**Background**

An operator of first-person-view (FPV) flying courses runs its own fleet of micro quadcopters. Learners crash them daily, and its technicians repair them and fit their own electronics. It needs a bare quadcopter frame, supplied without motors, boards or battery.

**Goals**

- Wheelbase 115 mm on both diagonals, for 65 mm propellers.
- Frame mass 32 g.
- Carry a 70 g battery and 60 g of other equipment in 5 g turns, at 2 N thrust per motor.
- Survive a 50 N upward knock at any one motor mount, and 50 N from the battery onto its seat.
- Camera tilt adjustable by hand over at least 10°.
- Electronics reached by undoing no more than six screws, all with one key.

**Constraints**

- 500 frames a year; a mid-priced product.
- The bare frame fits a case slot of 150 × 125 × 45 mm.
- Used outdoors, on wet grass and dusty floors.
- Motors: size 1204 or 1206, M2 screws on a 9 mm circle, with a shaft clip underneath that needs a centre hole.
- Flight boards: M2 holes on a 20, 25.5 or 26.5 mm square. Video board: 20 mm square.
- Camera: 14 mm wide, up to 10 g, with M2 side screws 16 mm apart. Cameras with screws 13 mm apart must also fit, at a fixed tilt.
- GPS module: 17 × 12.5 × 5 mm, up to 10 g, facing the sky.
- One video antenna with a 3.5 to 4 mm stem; two receiver antennas in 2.9 to 3 mm tubes, pointing in clearly different directions.
- Battery strap 10 mm wide.
- The maker is a small machining and moulding shop. It can't process carbon-fibre laminate and can't print flexible plastics.

## Design

**What the flying asks of the frame**

1. **Knocks set the strength.** In a 5 g turn the battery presses with 0.07 × 9.81 × 5 = 3.4 N, and each motor lifts with 2 N. The 50 N knocks are far larger, so they size the struts and the deck. Mass limits everything else.

**Fitting a body between four propellers**

2. **A wide motor rectangle.** A square layout on a 115 mm diagonal has 81.3 mm sides and leaves 16.3 mm between the left and right propeller discs. The 14 mm camera and its two side mounts, 25 mm wide together, don't fit there. I set the motors 93 mm apart across and 67.6 mm fore and aft. That leaves 28 mm for the body and 2.6 mm between front and rear discs. The upper deck comes closest to a disc, at about 1.2 mm.

3. **Two decks, 23 mm apart.** The flight board sits on the lower deck and the video board hangs under the upper one. The battery lies on top, so it changes without tools. The camera's tilt slot reaches 19.4 mm above the lower deck, and the mount and rim round it use the remaining height.

**Arms that are part of the deck**

4. **One bottom plate with two struts per arm.** Separate arms would be cheaper to replace, but they need overlaps and extra screws, and mass is the tightest target. A broken arm therefore costs a whole plate, held by six frame screws. A single strut would resist twist only through its own thin section. A second strut at 45° turns that twist into bending.

5. **Glass-epoxy laminate, FR4.** Carbon is ruled out. Aluminium of the same shape would weigh 2.7/1.85 times as much, about 8 g more on this plate. FR4 also insulates the boards and lets radio signals through.

6. **3 mm thick.** Suppose the cross strut takes the whole knock alone. Near its root it is 4.1 mm wide, with a section modulus of 5.9 mm³ after the edge chamfers. The stress is 50 N × 30.5 mm / 5.9 mm³ = 258 MPa, against about 300 MPa for the laminate. At 2.5 mm the same sum passes 360 MPa. The strut narrows from 4.2 mm at the root to 3.0 mm at the pad, as the bending does.

7. **Three motor screws per pad.** A fourth hole would sit in the neck where the struts join and leave walls of about 1 mm. The 4.4 mm centre bore is for the shaft clip, but the foot's spigot leaves it only the top 1 mm. The clip has to be measured, and the spigot shortened if they touch.

8. **Both board families on one plate.** Four holes make the 20 mm square. Four short slots on the centre lines take the 25.5 and 26.5 mm squares turned by 45°. The front slot is on a tongue in the front window.

**A nose that carries the camera**

9. **Two cheeks.** Two more columns and a separate camera bracket would space the decks, but leave the camera's sides open. A milled 6061-T6 cheek on each side spaces the decks, holds the camera and reaches 12 mm beyond the bottom plate. It has a 1.2 mm web, a 3.2 mm rim and 4.5 mm bosses for the screws.

10. **Plate edges take nose impacts.** Each cheek hooks over the front edges of both decks with a 0.05 mm gap. The screws have 0.1 mm of play all round, so the edges touch first if plate and cheek together stray by less than 0.05 mm from hole to edge. If the first pieces don't measure so, the screw holes need more play.

11. **Silicone inserts.** They leave 14 mm for the camera and damp vibration. One screw pivots in a round hole and the other swings 15.5° in a slot at 16 mm radius. A short slot takes cameras with screws 12.5 to 14 mm apart.

**GPS and antennas behind the battery**

12. **A soft tail holder.** A GPS mast on the upper deck would have 9.5 mm of height left in the case and would compete with the battery. A tray behind the rear columns has open sky. It slopes by 25°, so the module lies level when the craft leans 25° forward.

13. **TPU grips everything without screws.** The pocket is 0.1 mm under the module's size each way, with a hood in front and a 0.8 mm snap lip behind. The split clip narrows from 3.8 to 3.3 mm for the video antenna. Two tubes, 86° apart, narrow from 3.1 to 2.7 mm for the receiver antennas.

**Small pieces**

14. **Feet.** Each TPU foot is 7.5 mm high, so the screw heads under the belly stay 6.2 mm off the ground. A 4.8 mm spigot holds it in the motor bore until the motor screws clamp its flange.

15. **Battery deck.** The 2 mm FR4 top plate spans 72.6 mm between screws. With 50 N at the middle the moment is 895 N·mm, and the section beside the slot gives 895 / 8.8 = 102 MPa. The plate edge has 10.3 mm of straight length between the board ears for the strap. A steel screw head can pierce a lithium pack and set it alight, so a foam pad has to hold the pack clear of every head, even in a 50 N knock. Squeezed by a quarter, a 2 mm pad would keep 1.5 mm. That barely clears the frame's 1.3 mm heads, and not the video board's, which can be 2 mm high. The pad is therefore 5 mm thick, and 58 mm long so that the pack tips less. The knock presses on its 610 mm² with 50 / 610 = 0.082 MPa. The foam is a firm closed-cell grade that takes at least 0.09 MPa to squeeze it by a quarter, so at least 3.75 mm is left under the knock alone. The strap squeezes the pad too, and above 0.09 × 610 − 50 = 5 N of this squeeze, which is twice the strap's tension, the quarter is no longer sure. The foam's data must show more than 2 mm left under both, or the pad must be firmer or thicker.

**Making 500 a year**

- Plates: routed from FR4 in through cuts. Tumbling breaks the edges of the bottom plate's struts by 0.3 mm. With through cuts only, the top plate's vent bars are flush with its faces.
- Cheeks: milled from both sides, drilled and tapped from the edges, anodised.
- Columns: turned from 4 mm 6061-T6 bar and tapped at both ends.
- Inserts: moulded in silicone.
- Tail and feet: injection moulded in TPU, since flexible printing isn't available. The tail needs four slides, and its splayed bores are drilled afterwards.
- Pad: die cut from firm self-adhesive foam.
- Bought: ten stainless M2 button heads with locking patch, four 5 mm and six 6 mm long, all with a 1.3 mm socket. Each reaches 3 mm into its tapped hole.

**Assembly, leads and service**

1. Press the feet into the bottom plate from below.
2. Press an insert into each cheek from the camera side.
3. Stand the cheeks and two columns on the plate and drive six screws from below.
4. Push the tail's sleeves down over the columns.
5. Fit the top plate with four screws and stick on the pad.
6. The operator takes the top plate off, fits the motors, boards, camera, GPS and antennas, and puts it back. Motor leads run along the struts, the camera lead between the cheeks, and the GPS lead through a 6 × 9 mm passage between the columns.

For later access, only the four top screws come out. A cheek is held by three screws.

**Check against the brief**

- Wheelbase and propellers: met, 115 mm, with the gaps in decision 2.
- Case slot: met, 111 × 131 × 40.5 mm.
- Mass: **missed**, about 37 g by estimate. The plates account for 21.6 g. Carbon of the same shape would save about 3.5 g. To the buyer: may the plates be bought in ready cut from carbon and thinned to save the last 1.5 g, at a higher price and with strength, radio reception and the boards' insulation to be tested, or is 37 g acceptable? Until then the model keeps its FR4 plates.
- Thrust and 5 g turns: strength met. 2 N gives about 10 MPa in the strut, and the battery's 3.4 N is under a tenth of the deck's design load. The turn itself is **just missed**: with the frame at 37 g, four motors give 4 × 2 / (0.167 × 9.81) = 4.9 g. At 32 g they would give 4 × 2 / (0.162 × 9.81) = 5.03 g; if the frame stays at 37 g, each motor must give 0.167 × 9.81 × 5 / 4 = 2.05 N. Both leave under 1% to spare, so a built frame must be weighed first.
- 50 N on a motor mount: to be tested. The strut sum holds. The cheeks see an estimated 215 MPa against 240 MPa yield, with a 2 mm radius where the neck meets the leg.
- 50 N from the battery: to be tested. The plate has nearly threefold margin, and each column takes 11 N. Whether the pad clears the screw heads with the strap tight is open, as decision 15 says; the test must also knock the pack at its ends, where it tips.
- Camera tilt: range met, 15.5°. Whether friction holds the angle is to be tested.
- Motor screw, board, camera and strap interfaces: met. Room for the shaft clip: not shown, see decision 7.
- GPS and antenna fits: to be tested for grip.
- Service: met, four screws and one key.
- Outdoor use: to be tested. No piece is of bare steel that rusts.
- Price at 500 a year: not costed. The tail's tool is the main risk.

Known weak spots:

- A 1 m fall of the 167 g craft brings 0.167 × 9.81 × 1 = 1.6 J. One arm stores less than 0.2 J, by estimate, before it breaks, so a fall onto one foot can break it. Before release the feet must take up more of the energy or the arms be made tougher, with a sum to show it.
- A 50 N sideways crash on one cheek is estimated to just yield its corners at the toe. They need a larger radius or a thicker section, and the estimate repeated.

design.py (build123d, millimetres) builds the pieces and their assembly, and ends with product, the parts list, where each made piece names the folder of its shop programs. Its other words: bodies: what moves as one, the first standing still; joins: how the copies of a body hold; joints: a tree, each at 0 in the pose drawn; after: joints that move first; holds_by: the pair that keeps a setting, or hand, or load; order: each copy with the way it comes from, and how far; show: about six seconds of the product at work; comes_out: pulls right out; carries: the load of its use; yearly: how many are made in a year; spec: the ratings, loads, sizes and flows of such a product; tools: tool points with their payload.

FILE: design.py
"""The nose points to -y and the craft's left is +x. Outlines are lists of corners: (x, y) or (x, y, radius)."""
from functools import cache
from math import cos, radians, sqrt, tan

from build123d import *


# ---- Main sizes
WHEELBASE = 115
MOTOR_Y = 33.8
MOTOR_X = sqrt((WHEELBASE / 2) ** 2 - MOTOR_Y ** 2)
FOOT_H = 7.5
BOTTOM_T = 3
BAY_H = 23
TOP_T = 2
PAD_T = 5  # squeezed by a quarter in a knock, it still holds the pack clear of every screw head
DECK_Z = FOOT_H + BOTTOM_T
ROOF_Z = DECK_Z + BAY_H

# ---- Frame screws, M2 x 0.4
THREAD_D = 2
PITCH = 0.4
CLEAR_D = 2.2
ENGAGED = 3
THREAD_DEPTH = 3.7
CORE_D = THREAD_D - PITCH
CORE_DEPTH = 4.4
DRILL_ANGLE = 140
MOUTH_D = 2.4  # countersunk, to lead the screw in
HEAD_D, HEAD_H, HEAD_R = 3.5, 1.3, 0.7
KEY_AF = 1.3
KEY_DEPTH = 0.9
COLUMN_X, COLUMN_Y = 8, 40.5
CHEEK_SCREW_X = 10.25
CHEEK_LOW_SCREWS = (29.2, 42.5)  # ahead of the middle
CHEEK_TOP_SCREW = 32.1
TOE = 46.2  # the bottom plate's front edge, which the cheeks' toes hook over
BROW = 36.2  # the top plate's front edge
BUTT_GAP = 0.05  # less than the screws' play, so that these edges locate the cheeks and take a knock on the nose

# ---- Bottom plate
EDGE_CHAMFER = 0.3  # broken by tumbling, as the router for glass laminate cuts no 0.5 bevel
EDGE_SET_IN = 0.2
MOTOR_PCD = 9  # face of a 1204 or 1206 motor: M2 on a 9 mm circle; a pad takes three of its four screws
MOTOR_BORE = 4.4
STACK = 20  # flight board, 20 x 20
WHOOP_STACKS = (25.5, 26.5)  # flight boards 25.5 x 25.5 and 26.5 x 26.5, turned 45 degrees
STRUT_W, BRACE_W = 4, 3.8
STRUT_OUT = 36.5  # outer edge of the cross struts
STRUT_IN = STRUT_OUT - STRUT_W
TAPER = 0.3  # a side: the struts narrow toward the pad, and the cross strut widens at its root, where a knock bends it most
ROOT_OUT, ROOT_IN = STRUT_OUT + TAPER, STRUT_IN - TAPER
BRACE_IN = 10.3  # where the edges of the 45 degree struts would cross the x axis
BRACE_OUT = BRACE_IN + BRACE_W * sqrt(2)
APEX = (BRACE_IN + STRUT_IN + TAPER * (1 + sqrt(2)), STRUT_IN + TAPER, 1.9)  # where an arm's two struts meet
LOBE_REACH, LOBE_TIP, LOBE_ROOT, LOBE_R = 9.2, 2.1, 3, 0.8
ARM = [(MOTOR_X - LOBE_ROOT, STRUT_OUT - TAPER, 4), (MOTOR_X - LOBE_TIP, MOTOR_Y + LOBE_REACH, LOBE_R),
       (MOTOR_X + LOBE_TIP, MOTOR_Y + LOBE_REACH, LOBE_R), (MOTOR_X + LOBE_ROOT, MOTOR_Y + LOBE_ROOT, 3.4),
       (MOTOR_X + LOBE_REACH, MOTOR_Y + LOBE_TIP, LOBE_R), (MOTOR_X + LOBE_REACH, MOTOR_Y - LOBE_TIP, LOBE_R),
       (MOTOR_X + 3.5, MOTOR_Y - LOBE_ROOT, 2.4), (MOTOR_X + 3.1, MOTOR_Y - 7.8, LOBE_R),
       (BRACE_OUT + 26.4 - TAPER * sqrt(2), 26.4, 5), (BRACE_OUT + 3.6, 3.6, 2.2)]
BELLY_FRONT = [(0, -44, 12), (7.2, -42.4, 2), (7.6, -TOE - EDGE_SET_IN, LOBE_R), (13.1, -TOE - EDGE_SET_IN, LOBE_R), (13.3, -ROOT_OUT, 3)]
BELLY_SIDE = (22, 0, 2.8)
BELLY_REAR = [(12.3, ROOT_OUT, 3.5), (10.7, 43.7, 2.8), (6.3, 43.7, 2.8), (2.6, 39.4, 5)]
FRONT_TRIANGLE = [(12.9, -ROOT_IN, 2.5), (APEX[0], -APEX[1], APEX[2]), (BRACE_IN + 6.4, -6.4, 3),
                  (12.8, -6.4, 2.5), (12.6, -11.3, 2), (10.5, -12.9, 2), (10.5, -23, 3), (12.9, -25.5, 2.5)]
REAR_TRIANGLE = [(12.3, ROOT_IN, 4), (11.9, 25.3, 8), (10, 20, 6), (11.7, 13.6, 3), (13.6, 12, 2.5),
                 (14.6, 7.6, 2.4), (BRACE_IN + 7.6, 7.6, 3), APEX]
PORT_D, REAR_PORT_Y = 12.3, 27.6
CROSS_SLOT_Y, CROSS_SLOT = 13.2, (13.2, 5.8, 2.7)  # its rear edge leaves a wall to the board's slot
TONGUE_WINDOW = [(2.4, -21.1, 2.3), (2.4, -11.4, 1.5), (5.5, -11.4, 1.5), (5.5, -23.3, 3), (4.2, -26.2, 2),
                 (6.4, -29.5, 4), (5.9, -34.4, 5), (2.4, -37.2, 6)]
VENT_W = 1.9  # the slanted vents under the flight board
VENT_LINES = [((-3.9, 5.6), (7.3, 2.4)), ((7.3, 2.4), (4.5, 0)), ((4.5, 0), (-4.2, 2.3)),
              ((11.1, 0.9), (5.2, -3.9)), ((5.2, -3.9), (-4.7, -1.1)), ((-2.8, -5), (1.3, -6.1)), ((2.2, -4.5), (4, -4.3))]
VENT_ARCS = [((-4.2, 2.3), (-7.9, -0.3), (-5.9, -4.1)), ((1.3, -6.1), (3.5, -5.5), (5.2, -3.9))]

# ---- Top plate; its four ears take a video board, 20 x 20
EAR_R = 2.2
TOP_OUTLINE = [(4.3, -32.1, 8.5), (7.5, -BROW, 0.3), (12.6, -BROW, 0.8), (13, -29.3, 2.5), (9.8, -26.1, 3),
               (9.1, -13.6, 2.5), (12.2, -11.3, EAR_R), (12.2, -8.7, EAR_R), (9.1, -6.4, 2.5),
               (9.1, 6.4, 2.5), (12.2, 8.7, EAR_R), (12.2, 11.3, EAR_R), (9.5, 13.4, 2.5),
               (11.2, 42, 2), (9, 43.7, 2), (5.8, 43.2, 2), (3.4, 39.6, 5)]
STRAP_SLOT = (18, 5)
LOUVRE_START, LOUVRE_FIRST, LOUVRE_PITCH = 13.5, 17.7, 5.4
LOUVRE_BAR = 1.2  # narrow instead of sunk, as the router for glass laminate only cuts through
LOUVRE_ENDS = {-1: (2, 26.9), 1: (3, 33.4)}  # front and rear vent: bars, far end
LOUVRE_HALF_W, LOUVRE_FLARE = 3.9, 0.08  # half width at the start, and its growth a mm
LOUVRE_SWEEP, LOUVRE_BEND_R, LOUVRE_CORNER_R = 28, 5, 0.6

# ---- Battery pad
PAD_OUTLINE = [(7.8, 10.5, 2), (8.9, 13, 2), (9.4, 29, 1), (5.4, 29, 1), (4.7, 15.2, 1), (0, 12.8, 1)]

# ---- Camera cheek: x ahead of the middle, y above the bottom plate, z outward from the inner face
CAMERA_W = 14  # 14 mm camera
FLANGE_T = 1
CHEEK_X = CAMERA_W / 2 + FLANGE_T
WEB_T, RIM_T, BOSS_T = 1.2, 3.2, 4.5
RIM_BEVEL, BOSS_BEVEL = 0.8, 1
CORNER_R, RELIEF_AT = 0.8, 0.5  # inside corners
BEVEL_TIP = 0.1  # the bevel's cone runs out this far beside the rim
CHEEK_H = BAY_H + TOP_T
NOSE = [(43, CHEEK_H, 16), (49.1, 22.4, 1.5), (49.4, 18.9, 2), (51.8, 16.5, 8), (53.9, 13, 2), (56.6, 12.5, 1.8),
        (59.3, 7, 10), (56.2, 0.1, 8), (50.8, -BOTTOM_T, 8)]
LEG_HEEL, LEG_KNEE, LEG_ROOT = (24.9, 0), (26.2, 4.5), (35.2, 8.7)
LEG_ROOT_R = 2  # where the neck stands on the leg: a knock on a front pad bends the cheek most here
NECK = [(34, 17.1), (29.3, 18.5), (28.2, BAY_H)]
RIM_INSIDE = [(42.7, 23.4, 14), (47.6, 21.3, CORNER_R), (47.9, 18.2, 3.6), (50.5, 15.5, 6), (52.9, 11.6, 3.4),
              (55.5, 11.1, CORNER_R), (57.5, 7, 8), (54.9, 1.2, 6), (51, -1.1, 6)]
RIM_INSIDE_ENDS = (23.4, -1.4)  # heights at which it meets the top and the front boss
REAR_BOSS = [(24.3, -2), (33.6, -2), (31, 6.9), (26, 4.6)]
FRONT_BOSS = [(41.2, -2), (43, -5), (50.7, -5), (44.8, 5.3), (40.4, 5.3), (39.3, 3.8)]
TOP_BOSS = [(27.2, 27), (29.3, 18.5), (33.6, 17.2), (38.2, 22.2), (37.6, 27)]
RIM_BEVEL_ENDS = (39.4, 50.9)  # where the outer bevel runs out before the bosses, above and below
WINDOW = [(41.3, 21.2, 3), (46.1, 21, 2.2), (47.3, 17.6, 3), (50, 14.1, 8), (51.4, 11.4, 2.5), (54.8, 9.9, 2.2),
          (55.7, 5, 4), (52.7, 1.4, 2.6), (44.6, 5.8, 12), (37.8, 8.2, 3.2), (36.4, 16, 3.5)]

# ---- Camera insert, in the cheek's coordinates
FLANGE = [(41.2, 23.9, 7), (48.1, 22.4, 2.6), (48.8, 18.5, 2), (51.2, 15.7, 8), (53, 12.4, 2.5), (56, 11.5, 2),
          (58, 5.8, 6.5), (54.4, -0.3, 4.5), (50, -0.3, 4.5), (43.4, 3.7, 12), (35.4, 6.7, 4.5), (34.2, 17, 6)]
LOBES = [(44.2, 18.7, 4.2), (52.2, 3.3, 3.1), (38.6, 10, 3.2)]  # where the middle bears in the window: centre, radius
SLIT_W = 0.6
LIP, LIP_T = 0.5, 0.5  # the lobes snap over the web
LOBE_GRIP = 0.2  # and are squeezed in its window
CAMERA_HOLE_D = 2  # M2 side screws of the camera
CAMERA_PIVOT = (52, 4.5)
CAMERA_SLOT, CAMERA_SLOT_L = (40.4, 10.9), 3.8
TILT_SLOT_R, TILT_SLOT_FROM, TILT_SLOT_SWEEP = 16, 119.5, 15.5

# ---- Column
COLUMN_D, COLUMN_CHAMFER = 4, 0.3
KNURL = (1.8, 4.3)  # from each end, under the sleeve's rings: a hold against the screws, left plain like the threads

# ---- Tail holder: the origin is between the sleeves, on the underside; side views are (rearward, up)
SLEEVE_D, SLEEVE_H = 7, 20
SLEEVE_BORE, SLEEVE_RIB_W = 4.3, 0.8  # three ribs in each bore
SLEEVE_GRIP = 0.25  # the ribs stand this much under the column, and the soft sleeve gives
SLEEVE_MOUTH = 5  # lead-in
SLEEVE_SCOOP, SCOOP_EDGE_R = [(-4.5, 17.2), (-0.5, 13, 6), (-1.1, 3.6, 4), (-4.5, 0.8)], 0.4
TRAY_END, TRAY_TILT = (32, 4.8), 25  # places on the tray are (along it from this end, above its rim)
TRAY_W, TRAY_WALL, TRAY_CORNER, POCKET_R = 16.2, 1.3, 2, 0.8
HOOD_FROM, HOOD_TO, HOOD_T, HOOD_RAMP, HOOD_EDGE_R = 16, 20.4, 1.4, 2.2, 1
PROW = 23.6  # the hood's slanted front faces meet here
SHOULDER = (8.6, 11.6)
KEEL_X, KEEL_Y = 5.6, 11.5
GPS = (17, 12.5, 5)  # the module that the pocket takes
GPS_GRIP = 0.1  # the pocket is this much smaller each way
GPS_AT = (3, -6)  # the module's lower rear edge, so low that its top passes under the lip
GPS_DIP, GPS_STOP, GPS_RELIEF = 1.2, 1.5, 1  # room under the hood to tilt it in, below and above the front stop
HOOD_MOUTH = (1.9, 0.9)  # bevel under the hood's edge
LIP_W, LIP_OVER, LIP_LAND, LIP_LEAD = 6, 0.8, 0.2, 0.8  # the lip snaps over the module, and a fingernail frees it
FLOOR_WINDOW_Y, FLOOR_WINDOW, FLOOR_WINDOW_CORNER = 22.3, (9, 7.6), 1.4
WELL_Y, WELL, WELL_R, WELL_TOP = 13.2, (8.6, 6), 1, -2.5  # room for the module's lead; its core leaves downward, so it has no floor
LEAD_W, LEAD_H = 6, 9  # the lead's way from the well to the bay
CROSS_HOLE_D, CROSS_HOLE = 4.5, (13.6, 3.5)
WAIST = [(8.2, 1), (KEEL_X, KEEL_Y)]  # joins the sleeves to the tray
SADDLE_FRONT = [(5.6, 19.4), (1.5, 14.5)]  # the waist's ridge before the clip, and the foot of its slope
ARCH = [(6.3, -SLEEVE_D), (6.3, 2.5, 3), (4.7, 8.8, 2)]  # the hollow front between the sleeves, seen from below
ARCH_ROOF = [(-SLEEVE_D, 15.5), (5, 15.5), (9.5, 13.5)]
CLIP_AT, CLIP_TOP = 24.9, 8.1
CLIP_D, CLIP_SLIT, CLIP_JAW_R, CLIP_ROOT_R = 6.8, 2.4, 0.6, 2.5
CLIP_BORE, CLIP_THROAT, CLIP_L = 3.8, 3.3, 13  # it narrows under the collar, to grip an antenna's stem of 3.5 to 4
CLIP_COLLAR_D, CLIP_COLLAR_H, CLIP_COLLAR_R = 8, 2.8, 0.9
TUBE_END, TUBE_SPLAY, TUBE_LEAN = (10.5, 8.4, 18.1), 43, 47
TUBE_D, TUBE_L = 7, 5.8
TUBE_BORE = 3.1
TUBE_THROAT, TUBE_THROAT_AT, TUBE_BORE_L = 2.7, 4.5, 11  # it narrows, to grip an antenna's tube of 2.9 to 3

# ---- Foot
FOOT_FLANGE_T = 1.8
FOOT_ROWS = [(0, 2.1, 2.1), (1, 3.3, 3.2), (2.8, 4.9, 4.2), (5.4, 6.5, 4.8), (FOOT_H, 6.8, 5)]  # height, reach at the lobes and between them
FLUTE_D = 4.2  # room for the heads of the M2 motor screws
SPIGOT_H, SPIGOT_LEAD = 2, 0.3  # it holds the foot in the motor's bore, and stops short of the clip on the motor's shaft
SPIGOT_GRIP = 0.4
FOOT_CORE, FOOT_SOLE = (3.1, 2.8), 1.2  # the hollow's diameters, which also clear the motor's shaft, and the sole under it


def outline(corners):
    """A face from corners; those with a third number are rounded to that radius."""
    with BuildSketch(mode=Mode.PRIVATE) as shape:
        with BuildLine():
            Polyline(*[c[:2] for c in corners], close=True)
        make_face()
        for x, y, radius in (c for c in corners if len(c) == 3):
            fillet(shape.vertices().sort_by_distance((x, y, 0))[0], radius)
    face = shape.sketch.face()
    return face if face.normal_at().Z > 0 else -face


def flipped(corners, sx=1, sy=1):
    return [(sx * x, sy * y, *r) for x, y, *r in corners]


def both_sides(half):
    """The whole outline from its left half."""
    return half + [c for c in flipped(half, sx=-1)[::-1] if c[0]]


def pair(x, y):
    return [(x, y), (-x, y)]


MOTORS = pair(MOTOR_X, MOTOR_Y) + pair(MOTOR_X, -MOTOR_Y)
MOTOR_HOLES = [(x + dx * MOTOR_PCD / 2, y + dy * MOTOR_PCD / 2) for x, y in MOTORS for dx, dy in ((0, 1), (0, -1), (x / MOTOR_X, 0))]
STACK_HOLES = pair(STACK / 2, STACK / 2) + pair(STACK / 2, -STACK / 2)
COLUMNS = pair(COLUMN_X, COLUMN_Y)
LOW_SCREWS = COLUMNS + [p for ahead in CHEEK_LOW_SCREWS for p in pair(CHEEK_SCREW_X, -ahead)]
TOP_SCREWS = COLUMNS + pair(CHEEK_SCREW_X, -CHEEK_TOP_SCREW)


def tapped_hole(plane):
    """An M2 hole that goes into the work against the plane's normal."""
    point = CORE_D / 2 / tan(radians(DRILL_ANGLE / 2))
    with BuildPart(mode=Mode.PRIVATE) as hole:
        with BuildSketch(Plane.XZ):
            add(outline([(0, 0), (MOUTH_D / 2, 0), (THREAD_D / 2, (THREAD_D - MOUTH_D) / 2), (THREAD_D / 2, -THREAD_DEPTH),
                         (CORE_D / 2, -THREAD_DEPTH), (CORE_D / 2, -CORE_DEPTH), (0, -CORE_DEPTH - point)]))
        revolve(axis=Axis.Z)
    return plane * hole.part


@cache
def bottom_blank():
    """Belly, struts and motor pads with the four open triangles: the edges that are chamfered."""
    with BuildSketch() as blank:
        add(outline(both_sides(BELLY_FRONT + flipped(ARM, sy=-1) + [BELLY_SIDE] + ARM[::-1] + BELLY_REAR)))
        for triangle in (FRONT_TRIANGLE, REAR_TRIANGLE):
            for side in (1, -1):
                add(outline(flipped(triangle, sx=side)), mode=Mode.SUBTRACT)
        offset(amount=-EDGE_SET_IN)
    return blank.sketch.face()


@cache
def bottom_openings():
    with BuildSketch() as openings:
        with Locations((0, REAR_PORT_Y)):
            Circle(PORT_D / 2)
        with Locations((0, CROSS_SLOT_Y)):
            RectangleRounded(*CROSS_SLOT)
        add(outline(both_sides(TONGUE_WINDOW)))
        with Locations(*MOTORS):
            Circle(MOTOR_BORE / 2)
        near, far = (side / sqrt(2) for side in WHOOP_STACKS)
        with PolarLocations((near + far) / 2, 4):
            SlotCenterToCenter(far - near, CLEAR_D)
        for start, end in VENT_LINES:
            SlotCenterPoint((Vector(start) + Vector(end)) / 2, end, VENT_W)
        for points in VENT_ARCS:
            SlotArc(Edge.make_three_point_arc(*points), VENT_W)
    return openings.sketch


def make_bottom_plate():
    with BuildPart() as plate:
        extrude(bottom_blank(), BOTTOM_T, dir=(0, 0, 1))
        chamfer(plate.edges().filter_by(Plane.XY), EDGE_CHAMFER)
        extrude(bottom_openings(), BOTTOM_T, dir=(0, 0, 1), mode=Mode.SUBTRACT)
        with Locations(*MOTOR_HOLES, *STACK_HOLES, *LOW_SCREWS):
            Hole(CLEAR_D / 2)
    return plate.part


def chevron(near, far, way):
    """The part of a vent between two swept lines that cross the middle at near and far."""
    sweep = tan(radians(LOUVRE_SWEEP))
    crown = LOUVRE_BEND_R * (1 / cos(radians(LOUVRE_SWEEP)) - 1)

    def edge(at):
        x = (LOUVRE_HALF_W + LOUVRE_FLARE * (at - crown - LOUVRE_START)) / (1 - LOUVRE_FLARE * sweep)
        return (0, at - crown, LOUVRE_BEND_R), (x, at - crown + x * sweep, LOUVRE_CORNER_R)

    return outline(flipped(both_sides([*edge(near), *edge(far)[::-1]]), sy=way))


def louvre_gaps():
    gaps = []
    for way, (bars, end) in LOUVRE_ENDS.items():
        edges = [LOUVRE_START, *(LOUVRE_FIRST + k * LOUVRE_PITCH + side * LOUVRE_BAR / 2 for k in range(bars) for side in (-1, 1)), end]
        gaps += [chevron(near, far, way) for near, far in zip(edges[::2], edges[1::2])]
    return gaps


def make_top_plate():
    with BuildPart() as plate:
        with BuildSketch():
            add(outline(both_sides(TOP_OUTLINE)))
            SlotOverall(*STRAP_SLOT, rotation=90, mode=Mode.SUBTRACT)
            add(louvre_gaps(), mode=Mode.SUBTRACT)
        extrude(amount=TOP_T)
        with Locations(*STACK_HOLES, *TOP_SCREWS):
            Hole(CLEAR_D / 2)
    return plate.part


def make_battery_pad():
    with BuildPart() as pad:
        with BuildSketch():
            add(outline(both_sides(flipped(PAD_OUTLINE, sy=-1)[::-1] + PAD_OUTLINE)))
            SlotOverall(*STRAP_SLOT, rotation=90, mode=Mode.SUBTRACT)
        extrude(amount=PAD_T)
    return pad.part


@cache
def cheek_outline():
    brow, toe = BROW + BUTT_GAP, TOE + BUTT_GAP
    with BuildSketch() as profile:
        add(outline([(brow, BAY_H), (brow, CHEEK_H), *NOSE, (toe, -BOTTOM_T), (toe, 0),
                     LEG_HEEL, LEG_KNEE, (*LEG_ROOT, LEG_ROOT_R), (*NECK[0], CORNER_R), *NECK[1:]]))
        with Locations((brow - RELIEF_AT, BAY_H + RELIEF_AT), (toe - RELIEF_AT, -RELIEF_AT)):
            Circle(CORNER_R, mode=Mode.SUBTRACT)  # reliefs for the plates' edges
    return profile.sketch.face()


def cheek_bosses():
    return [outline(boss) for boss in (REAR_BOSS, FRONT_BOSS, TOP_BOSS)]


def cheek_recess():
    """What is sunk to the web, between the rim and the bosses; it is open to the rear."""
    top, low = ((x0 + (x1 - x0) * (y - y0) / (y1 - y0), y, CORNER_R)
                for ((x0, y0), (x1, y1)), y in zip((TOP_BOSS[3:5], FRONT_BOSS[2:4]), RIM_INSIDE_ENDS))
    return outline([*TOP_BOSS[1:4], top, *RIM_INSIDE, low, *FRONT_BOSS[3:], FRONT_BOSS[0], *REAR_BOSS[1:3], (TOP_BOSS[1][0], BAY_H / 2)])


def nose_between(top_end, low_end):
    """The nose, and the room ahead of these two distances from the middle."""
    behind = BROW - 5
    return (outline([(behind, CHEEK_H), *NOSE, (behind, -BOTTOM_T)]),
            outline([(top_end, 2 * BAY_H), (top_end, BAY_H / 2), (low_end, BAY_H / 4), (low_end, -BAY_H), (2 * TOE, -BAY_H), (2 * TOE, 2 * BAY_H)]))


def bevel(top_end, low_end, face_z, way):
    """What a 90 degree cone takes off the nose's edge at face_z; way is +1 if it comes from +z."""
    nose, ahead = nose_between(top_end, low_end)
    runs = []  # start, middle and end of each line or arc: a point and its outward normal
    for edge in (nose.outer_wire() & ahead).edges():
        turn = 1 if (edge % 0.5).cross(edge @ 0.5 - Vector(BROW, BAY_H / 2)).Z > 0 else -1
        runs.append((edge.geom_type, [(edge @ t, (edge % t).rotate(Axis.Z, 90 * turn)) for t in (0, 0.5, 1)[::turn]]))
    runs.sort(key=lambda run: -run[1][1][0].Y)

    def track(half):
        with BuildSketch(mode=Mode.PRIVATE) as band:
            with BuildLine():
                for kind, run in runs:
                    for side in (1, -1):
                        points = [p + n * (BEVEL_TIP + side * half) for p, n in run]
                        Line(points[::2]) if kind == GeomType.LINE else ThreePointArc(points)
                for (p, n), turn in ((runs[0][1][0], 90), (runs[-1][1][2], -90)):
                    ThreePointArc([p + n * BEVEL_TIP + n.rotate(Axis.Z, k * turn) * half for k in range(3)])
            make_face()
        return Pos(0, 0, face_z + way * (half - RIM_BEVEL - BEVEL_TIP)) * band.sketch.face()

    with BuildPart(mode=Mode.PRIVATE) as groove:
        loft([track(BEVEL_TIP / 2), track(RIM_BEVEL + 2 * BEVEL_TIP)], ruled=True)
    return groove.part


CHEEK_THREADS = [Plane((ahead, y, CHEEK_SCREW_X - CHEEK_X), z_dir=(0, way, 0))
                 for ahead, y, way in [(a, 0, -1) for a in CHEEK_LOW_SCREWS] + [(CHEEK_TOP_SCREW, BAY_H, 1)]]
INNER_BEVEL_ENDS = (BROW - 1, TOE - 1)


@cache
def make_right_cheek():
    up = (0, 0, 1)
    with BuildPart() as cheek:
        extrude(cheek_bosses(), BOSS_T, dir=up)
        chamfer(cheek.edges().group_by(Axis.Z)[-1], BOSS_BEVEL)
        extrude((cheek_outline() - cheek_recess()).faces(), RIM_T, dir=up)
        extrude(cheek_outline(), WEB_T, dir=up)
        extrude(cheek_outline(), BOSS_T, dir=up, mode=Mode.INTERSECT)
        extrude(outline(WINDOW), WEB_T, dir=up, mode=Mode.SUBTRACT)
        add(bevel(*RIM_BEVEL_ENDS, RIM_T, 1), mode=Mode.SUBTRACT)
        add(bevel(*INNER_BEVEL_ENDS, 0, -1), mode=Mode.SUBTRACT)
        add([tapped_hole(plane) for plane in CHEEK_THREADS], mode=Mode.SUBTRACT)
    return cheek.part


def make_left_cheek():
    with BuildPart() as cheek:
        add(make_right_cheek())
        mirror(about=Plane.XY, mode=Mode.REPLACE)
    return cheek.part


@cache
def make_right_insert():
    window = outline(WINDOW)
    middle, squeezed, lipped = (Face(window.outer_wire().offset_2d(by)) for by in (-SLIT_W, LOBE_GRIP, LIP))
    with BuildSketch() as lobes:
        for x, y, radius in LOBES:
            with Locations((x, y)):
                Circle(radius)
    with BuildPart() as insert:
        with BuildSketch():
            add(outline(FLANGE))
            add(window - middle - lobes.sketch, mode=Mode.SUBTRACT)
        extrude(amount=-FLANGE_T)
        for z, edge, height in ((0, squeezed, WEB_T), (WEB_T, lipped, LIP_T)):
            with BuildSketch(Plane.XY.offset(z)):
                add(edge)
                add(lobes.sketch, mode=Mode.INTERSECT)
                add(middle)
            extrude(amount=height)
        with BuildSketch():
            with Locations(CAMERA_PIVOT):
                Circle(CAMERA_HOLE_D / 2)
            with Locations(CAMERA_SLOT):
                SlotOverall(CAMERA_SLOT_L, CAMERA_HOLE_D)
            with BuildLine(mode=Mode.PRIVATE) as swing:
                CenterArc(CAMERA_PIVOT, TILT_SLOT_R, TILT_SLOT_FROM, TILT_SLOT_SWEEP)
            SlotArc(swing.edge(), CAMERA_HOLE_D)
        extrude(amount=WEB_T + LIP_T, both=True, mode=Mode.SUBTRACT)
    return insert.part


def make_left_insert():
    with BuildPart() as insert:
        add(make_right_insert())
        mirror(about=Plane.XY, mode=Mode.REPLACE)
    return insert.part


def make_column():
    with BuildPart() as column:
        Cylinder(COLUMN_D / 2, BAY_H, align=(Align.CENTER, Align.CENTER, Align.MIN))
        chamfer(column.edges().filter_by(GeomType.CIRCLE), COLUMN_CHAMFER)
        Hole(CORE_D / 2)
        add([tapped_hole(Plane.XY.offset(BAY_H)), tapped_hole(Plane((0, 0, 0), z_dir=(0, 0, -1)))], mode=Mode.SUBTRACT)
    return column.part


STANDING, HANGING = ((Align.CENTER, Align.CENTER, end) for end in (Align.MIN, Align.MAX))
RIM = Plane((0, *TRAY_END), x_dir=(-1, 0, 0), z_dir=Vector(0, 0, 1).rotate(Axis.X, -TRAY_TILT))  # its y runs forward, up the tray
CLIP = RIM.shift_origin(RIM.from_local_coords((0, CLIP_AT))).offset(CLIP_TOP)
TUBES = [Plane((side * TUBE_END[0], *TUBE_END[1:]), z_dir=Vector(0, 0, 1).rotate(Axis.Y, side * TUBE_SPLAY).rotate(Axis.X, -TUBE_LEAN))
         for side in (1, -1)]
GPS_FRONT, GPS_TOP = GPS_AT[0] + GPS[0] - GPS_GRIP, GPS_AT[1] + GPS[2] - GPS_GRIP


def side_view(along, above, *radius):
    """A place on the tray as (rearward, up)."""
    point = RIM.from_local_coords((0, along, above))
    return point.Y, point.Z, *radius


def tail_tray():
    """The sloping tray with its hood and the clip's root, cut back to a keel underneath."""
    half, tilt = TRAY_W / 2, radians(TRAY_TILT)
    with BuildPart(mode=Mode.PRIVATE) as tray:
        with BuildSketch(RIM.offset(HOOD_T)):
            add(outline(both_sides([(half - TRAY_CORNER, 0), (half, TRAY_CORNER), (half, 2 * PROW)])))
        extrude(amount=-SLEEVE_H)
        for bound in (Plane.XY, Plane((0, KEEL_Y, 0), z_dir=(0, SHOULDER[1], KEEL_Y - SHOULDER[0]))):
            split(bisect_by=bound, keep=Keep.TOP)
        fillet([edge for edge in tray.faces().sort_by(Axis(RIM.origin, RIM.z_dir))[-1].edges() if edge.length > TRAY_W], HOOD_EDGE_R)
        with BuildSketch(Plane(CLIP.origin, x_dir=CLIP.x_dir, z_dir=-CLIP.y_dir)):
            root, neck = HOOD_T - CLIP_TOP, CLIP_D / 2
            add(outline([(0, root), (neck + CLIP_ROOT_R, root), (neck + CLIP_ROOT_R, root + CLIP_ROOT_R), (0, root + CLIP_ROOT_R)]))
            with Locations((neck + CLIP_ROOT_R, root + CLIP_ROOT_R)):
                Circle(CLIP_ROOT_R, mode=Mode.SUBTRACT)
        revolve(axis=Axis(CLIP.origin, CLIP.z_dir))
        with BuildSketch(Plane.YZ):
            add(outline([side_view(*corner) for corner in (
                (-1, 0), (HOOD_FROM - HOOD_RAMP / 3, 0, HOOD_RAMP), (HOOD_FROM + HOOD_RAMP / 3, 2 * HOOD_T), (-1, 2 * HOOD_T))]))
        extrude(amount=TRAY_W, both=True, mode=Mode.SUBTRACT)
        for side in (1, -1):
            shoulder = Vector(side * half, *SHOULDER)
            heel = Vector(side * half, TRAY_END[0] - TRAY_END[1] * tan(tilt) - TRAY_CORNER / cos(tilt), 0)
            hood_corner, prow = Vector(side * half, *side_view(HOOD_TO, HOOD_T)), Vector(0, *side_view(PROW, HOOD_T))
            for a, b in ((Vector(side * KEEL_X, KEEL_Y, 0), heel), (hood_corner, prow)):
                split(bisect_by=Plane(shoulder, z_dir=(a - shoulder).cross(b - shoulder) * side), keep=Keep.BOTTOM)
    return tray.part


def tail_waist():
    """The wall from the tray to the sleeves; it rises to a saddle, on whose flanks the tubes stand."""
    with BuildPart(mode=Mode.PRIVATE) as waist:
        with BuildSketch():
            add(outline(both_sides(WAIST)))
        extrude(amount=SLEEVE_H)
        flanks = [tube.offset(-TUBE_L) for tube in TUBES]
        with Locations(*flanks):
            Cylinder(TUBE_D / 2, TUBE_L / 2, align=HANGING)
        ridge, foot = (Vector(0, *point) for point in SADDLE_FRONT)
        for face in (*flanks, Plane(ridge, z_dir=(ridge - foot).rotate(Axis.X, 90)), Plane.XY.offset(ridge.Z)):
            split(bisect_by=face, keep=Keep.BOTTOM)
    return waist.part


def tail_clip():
    """The split clip for the video antenna, with a collar round its mouth; the lead passes the slit."""
    neck, collar, mouth, throat = (across / 2 for across in (CLIP_D, CLIP_COLLAR_D, CLIP_BORE, CLIP_THROAT))
    with BuildPart(mode=Mode.PRIVATE) as clip:
        with BuildSketch(Plane.XZ):
            add(outline([(neck, -CLIP_L), (neck, -CLIP_COLLAR_H, CLIP_JAW_R), (collar, collar - neck - CLIP_COLLAR_H, CLIP_COLLAR_R), (collar, 0, CLIP_COLLAR_R),
                         (mouth, 0, CLIP_COLLAR_R), (throat, -2 * CLIP_COLLAR_H, CLIP_L), (throat, -CLIP_L)]))
        revolve(axis=Axis.Z)
        Box(CLIP_SLIT, CLIP_L, 3 * CLIP_L, align=(Align.CENTER, Align.MIN, Align.CENTER), mode=Mode.SUBTRACT)
        fillet([edge for jaw in clip.faces().filter_by(Plane.YZ) for edge in jaw.edges().sort_by(Axis.Z)[1:]], CLIP_JAW_R)
    return CLIP * clip.part


def gps_pocket():
    """The module goes in nose first under the hood, and is pressed down past the lip; it then lies between lip and front stop."""
    rear, floor = GPS_AT
    level = floor + (rear - TRAY_WALL) * tan(radians(TRAY_TILT))
    tip = rear + LIP_OVER
    with BuildPart(mode=Mode.PRIVATE) as pocket:
        with BuildSketch(Plane.YZ):
            add(outline([side_view(*corner) for corner in (
                (TRAY_WALL, 2 * HOOD_T), (TRAY_WALL, level), GPS_AT, (HOOD_FROM, floor), (GPS_FRONT, floor - GPS_DIP), (GPS_FRONT, floor + GPS_STOP),
                (GPS_FRONT + GPS_RELIEF, GPS_TOP), (HOOD_FROM + HOOD_MOUTH[0], GPS_TOP), (HOOD_FROM, GPS_TOP + HOOD_MOUTH[1]), (HOOD_FROM, 2 * HOOD_T))]))
        extrude(amount=(GPS[1] - GPS_GRIP) / 2, both=True)
        fillet(pocket.edges().filter_by(Axis(RIM.origin, RIM.z_dir)).group_by(Axis.Y)[-1], POCKET_R)
        with BuildSketch(Plane.YZ):
            add(outline([side_view(*corner) for corner in (
                (0, 0), (tip - LIP_LEAD, 0), (tip, GPS_TOP + LIP_LAND), (tip, GPS_TOP), (rear, GPS_TOP), (rear, 2 * floor), (0, 2 * floor))]))
        extrude(amount=LIP_W / 2, both=True, mode=Mode.SUBTRACT)
    return pocket.part


def tail_hollows():
    """What is open to the underside: the arch, the well, the lead's way between them, and the window in the tray's floor."""
    with BuildPart(mode=Mode.PRIVATE) as hollows:
        with BuildSketch():
            with Locations((0, WELL_Y)):
                RectangleRounded(*WELL, WELL_R)
            with Locations((0, FLOOR_WINDOW_Y)):
                window = Rectangle(*FLOOR_WINDOW)
            chamfer(window.vertices(), FLOOR_WINDOW_CORNER)
        extrude(amount=SLEEVE_H)
        split(bisect_by=RIM.offset(WELL_TOP), keep=Keep.BOTTOM)
        with BuildSketch():
            add(outline(both_sides(ARCH)))
        extrude(amount=SLEEVE_H)
        with BuildSketch(Plane.YZ):
            add(outline([*ARCH_ROOF, (ARCH_ROOF[-1][0], BAY_H), (ARCH_ROOF[0][0], BAY_H)]))
        extrude(amount=TRAY_W, both=True, mode=Mode.SUBTRACT)
        with BuildSketch(Plane.XZ):
            add(outline(both_sides([(LEAD_W / 2, 0), (LEAD_W / 2, LEAD_H, LEAD_W / 3)])))
        extrude(amount=-WELL_Y)
    return hollows.part


def tail_sleeve():
    """One sleeve, opened at the front by a scoop."""
    with BuildPart(mode=Mode.PRIVATE) as sleeve:
        Cylinder(SLEEVE_D / 2, SLEEVE_H, align=STANDING, rotation=(0, 0, 90))
        with BuildSketch(Plane.YZ):
            add(outline(SLEEVE_SCOOP))
        extrude(amount=SLEEVE_D, both=True, mode=Mode.SUBTRACT)
        fillet(sleeve.edges(Select.NEW), SCOOP_EDGE_R)
    return sleeve.part


def sleeve_bores():
    with BuildPart(mode=Mode.PRIVATE) as bores:
        with BuildSketch():
            with Locations(*pair(COLUMN_X, 0)):
                Circle(SLEEVE_BORE / 2)
                with PolarLocations(SLEEVE_BORE / 2, 3, start_angle=-90):
                    Rectangle(SLEEVE_BORE / 2, SLEEVE_RIB_W, mode=Mode.SUBTRACT)
                Circle((COLUMN_D - SLEEVE_GRIP) / 2)
        extrude(amount=SLEEVE_H)
        with Locations(*pair(COLUMN_X, 0)):
            Cone(SLEEVE_MOUTH / 2, 0, SLEEVE_MOUTH / 2, align=STANDING)
    return bores.part


@cache
def tail_moulding():
    with BuildPart() as tail:
        add([tail_tray(), tail_waist()])
        with BuildSketch(CLIP):
            Circle((CLIP_D + CLIP_THROAT) / 4)
            Rectangle(CLIP_SLIT, CLIP_L, align=(Align.CENTER, Align.MIN))
        extrude(amount=-CLIP_L, mode=Mode.SUBTRACT)
        add(tail_clip())
        with Locations(*TUBES):  # for the receiver's antennas
            Cylinder(TUBE_D / 2, TUBE_L, align=HANGING)
        add(tail_hollows(), mode=Mode.SUBTRACT)
        with Locations(*pair(COLUMN_X, 0)):
            add(tail_sleeve())
        add([sleeve_bores(), gps_pocket()], mode=Mode.SUBTRACT)
        with BuildSketch(Plane.YZ):
            with Locations(CROSS_HOLE):
                Circle(CROSS_HOLE_D / 2)
        extrude(amount=TRAY_W, both=True, mode=Mode.SUBTRACT)
    return tail.part


def make_tail_holder():
    with BuildPart() as tail:
        add(tail_moulding())
        with Locations(*TUBES):
            CounterBoreHole(TUBE_THROAT / 2, TUBE_BORE / 2, TUBE_THROAT_AT, TUBE_BORE_L)
    return tail.part


def make_foot():
    """A fluted dome that swells to four lobes under the motor's pad; its face is at FOOT_H."""
    with BuildPart() as foot:
        for z, lobe, between in FOOT_ROWS:
            with BuildSketch(Plane.XY.offset(z)):
                with BuildLine():
                    Spline([Vector((lobe + between + (lobe - between) * cos(radians(4 * angle))) / 2, 0).rotate(Axis.Z, angle)
                            for angle in range(0, 360, 15)], periodic=True)
                make_face()
        loft()
        with BuildSketch(Plane.XY.offset(FOOT_H)):
            Circle((MOTOR_BORE + SPIGOT_GRIP) / 2)
        extrude(amount=SPIGOT_H)
        chamfer(foot.edges().group_by(Axis.Z)[-1], SPIGOT_LEAD)
        with Locations((0, 0, FOOT_SOLE)):
            Cone(FOOT_CORE[1] / 2, FOOT_CORE[0] / 2, FOOT_H + SPIGOT_H - FOOT_SOLE, align=STANDING, mode=Mode.SUBTRACT)
        with BuildSketch(Plane.XY.offset(FOOT_H - FOOT_FLANGE_T)):
            with PolarLocations((MOTOR_PCD + FLUTE_D) / 2, 4):
                SlotCenterToCenter(FLUTE_D, FLUTE_D)
        extrude(amount=-FOOT_H, mode=Mode.SUBTRACT)
        with PolarLocations(MOTOR_PCD / 2, 4):
            Hole(CLEAR_D / 2)
    return foot.part


def make_screw(length):
    """Round head screw M2 with a 1.3 mm socket; the shank points to -z."""
    with BuildPart() as screw:
        Cylinder(HEAD_D / 2, HEAD_H, align=(Align.CENTER, Align.CENTER, Align.MIN))
        fillet(screw.edges().group_by(Axis.Z)[-1], HEAD_R)
        Cylinder(THREAD_D / 2, length, align=(Align.CENTER, Align.CENTER, Align.MAX))
        with BuildSketch(Plane.XY.offset(HEAD_H)):
            RegularPolygon(KEY_AF / 2, 6, major_radius=False)
        extrude(amount=-KEY_DEPTH, mode=Mode.SUBTRACT)
    return screw.part


def make_top_screw():
    return make_screw(TOP_T + ENGAGED)


def make_low_screw():
    return make_screw(BOTTOM_T + ENGAGED)


if __name__ == "__main__":
    right, left = (Plane((x, 0, DECK_Z), x_dir=(0, -1, 0), z_dir=(-1, 0, 0)).location for x in (-CHEEK_X, CHEEK_X))
    column, foot, top_screw, low_screw = make_column(), make_foot(), make_top_screw(), make_low_screw()
    assembly = Compound(children=[
        Location((0, 0, FOOT_H)) * make_bottom_plate(),  # Bottom plate-1
        Location((0, 0, ROOF_Z)) * make_top_plate(),  # Top plate-1
        Location((0, 0, ROOF_Z + TOP_T)) * make_battery_pad(),  # Battery pad-1
        right * make_right_cheek(),  # Right cheek-1
        left * make_left_cheek(),  # Left cheek-1
        right * make_right_insert(),  # Right insert-1
        left * make_left_insert(),  # Left insert-1
        Location((0, COLUMN_Y, DECK_Z + (BAY_H - SLEEVE_H) / 2)) * make_tail_holder(),  # Tail holder-1
        *[Location((x, y, DECK_Z)) * column for x, y in COLUMNS],  # Column
        *[Location((x, y, 0)) * foot for x, y in MOTORS],  # Foot
        *[Location((x, y, ROOF_Z + TOP_T)) * top_screw for x, y in TOP_SCREWS],  # Top screw
        *[Location((x, y, FOOT_H), (180, 0, 0)) * low_screw for x, y in LOW_SCREWS],  # Low screw
    ])


def screw_piece(length):
    return {"bought": f"button head socket screw M2x{length} with locking patch",
            "material": "stainless steel 304", "finish": "stainless steel", "grams": 0.2,
            "threads": [{"male": True, "d": THREAD_D, "pitch": PITCH, "from": [0, 0, 0], "to": [0, 0, -length]}]}


def copies(name, count):
    return [f"{name}-{k + 1}" for k in range(count)]


BATTERY_KG, BUILD_KG = 0.07, 0.06  # a 4S 650 mAh pack; the owner's motors, boards and camera
PULL_UP_G, THRUST = 5, 2  # a hard turn; newtons of one 1206 motor
KNOCK = 50  # newtons on one motor pad, or of the pack on its deck, in a hard landing
SCREW_JOINTS = [f"screw {k + 1}" for k in range(len(TOP_SCREWS))]
LIFT = 8  # how far a hand raises the top plate once its screws are out
UNDONE = dict.fromkeys(SCREW_JOINTS, 360 * (LIFT + TOP_T) / PITCH)
UP, DOWN = [0, 0, 1], [0, 0, -1]
product = {
    "name": "115 mm FPV quadcopter frame",
    "yearly": 500,
    "pieces": {
        "Bottom plate": {"folder": "bottom_plate", "material": "FR4", "finish": "#2b2826 plastic"},
        "Top plate": {"folder": "top_plate", "material": "FR4", "finish": "#2b2826 plastic"},
        "Battery pad": {"folder": "battery_pad", "material": "foam", "finish": "#4a4a4a rubber"},  # firm closed-cell foam rubber: at least 0.09 MPa to squeeze it by a quarter
        "Right cheek": {"folder": "right_cheek", "material": "aluminium 6061-T6", "finish": "#85858a anodised aluminium"},
        "Left cheek": {"folder": "left_cheek", "material": "aluminium 6061-T6", "finish": "#85858a anodised aluminium"},
        "Right insert": {"folder": "right_insert", "material": "silicone", "finish": "#a01414 plastic"},
        "Left insert": {"folder": "left_insert", "material": "silicone", "finish": "#a01414 plastic"},
        "Tail holder": {"folder": "tail_holder", "material": "TPU", "finish": "#303030 plastic"},
        "Column": {"folder": "column", "material": "aluminium 6061-T6", "finish": "dark grey anodised aluminium"},
        "Foot": {"folder": "foot", "material": "TPU", "finish": "#303030 plastic"},
        "Top screw": screw_piece(TOP_T + ENGAGED),
        "Low screw": screw_piece(BOTTOM_T + ENGAGED),
    },
    # Nothing on the frame is driven. A hand undoes the four top screws and lifts the top plate to reach the electronics bay.
    "bodies": {"frame": [], "top": ["Top plate-1", "Battery pad-1"], **{name: [copy] for name, copy in zip(SCREW_JOINTS, copies("Top screw", 4))}},
    # The plate comes right off, and is held by hand only while it is off; shut, its four screws clamp it
    "joints": [{"name": "top", "type": "slide", "on": "frame", "moves": "top", "at": [0, 0, ROOF_Z], "axis": UP, "range": [0, LIFT],
                "comes_out": True, "holds_by": "hand", "after": UNDONE},
               *[{"name": name, "type": "screw", "on": "frame", "moves": name, "at": [x, y, ROOF_Z], "axis": UP, "pitch": PITCH,
                  "range": [0, UNDONE[name]], "comes_out": True} for name, (x, y) in zip(SCREW_JOINTS, TOP_SCREWS)]],
    "show": [{"move": UNDONE, "seconds": 1.8, "steady": True}, {"move": {"top": LIFT}, "seconds": 1.2},
             {"move": {"top": 0}, "seconds": 1.2}, {"move": dict.fromkeys(SCREW_JOINTS, 0), "seconds": 1.8, "steady": True}],
    "joins": [["Right insert-1", "Right cheek-1", "snap"], ["Left insert-1", "Left cheek-1", "snap"],
              *[["Tail holder-1", column, "press"] for column in copies("Column", 2)],  # the sleeves stretch over the columns
              ["Battery pad-1", "Top plate-1", "glue"],  # self-adhesive
              # each foot's spigot is pressed into the motor's bore; the owner's motor screws, M2 x 7, later clamp its flange too
              *[[foot, "Bottom plate-1", "press"] for foot in copies("Foot", 4)]],
    "order": [
        {"put": ["Bottom plate-1"]},
        {"put": copies("Foot", 4), "from": DOWN, "travel": 10},
        *[step for side, way in (("Right", 1), ("Left", -1)) for step in (
            {"group": side, "steps": [{"put": [f"{side} cheek-1"]}, {"put": [f"{side} insert-1"], "from": [way, 0, 0], "travel": 10}]},
            {"put": [f"@{side}"], "from": UP, "travel": 20})],
        {"put": copies("Column", 2), "from": UP, "travel": 10},
        {"put": copies("Low screw", 6), "from": DOWN, "travel": 10},
        {"put": ["Tail holder-1"], "from": UP, "travel": 30},
        {"put": ["Top plate-1"], "from": UP, "travel": 10},
        {"put": copies("Top screw", 4), "from": UP, "travel": 10},
        {"put": ["Battery pad-1"], "from": UP, "travel": 10}],
    # The frame is sold without motors, boards or battery, so it has no drives, supply rails or cables.
    "tools": [{"on": "Battery pad-1", "at": [0, 0, ROOF_Z + TOP_T + PAD_T], "payload_kg": BATTERY_KG}],
    "carries": [{"on": [copy], "newtons": round(kg * 9.81 * PULL_UP_G, 1)} for copy, kg in (("Battery pad-1", BATTERY_KG), ("Bottom plate-1", BUILD_KG))],
    "spec": {"grams": 32,
             "loads": [{"on": "Bottom plate-1", "newtons": THRUST, "way": UP, "at": [x, y, DECK_Z]} for x, y in MOTORS]
             + [{"on": "Bottom plate-1", "newtons": KNOCK, "way": UP, "at": [*MOTORS[0], FOOT_H]},
                {"on": "Top plate-1", "newtons": KNOCK, "way": DOWN, "at": [0, 0, ROOF_Z + TOP_T]}],
             "mates": [["Bottom plate-1", f"holes {STACK}"], ["Top plate-1", f"holes {STACK}"]]},
}
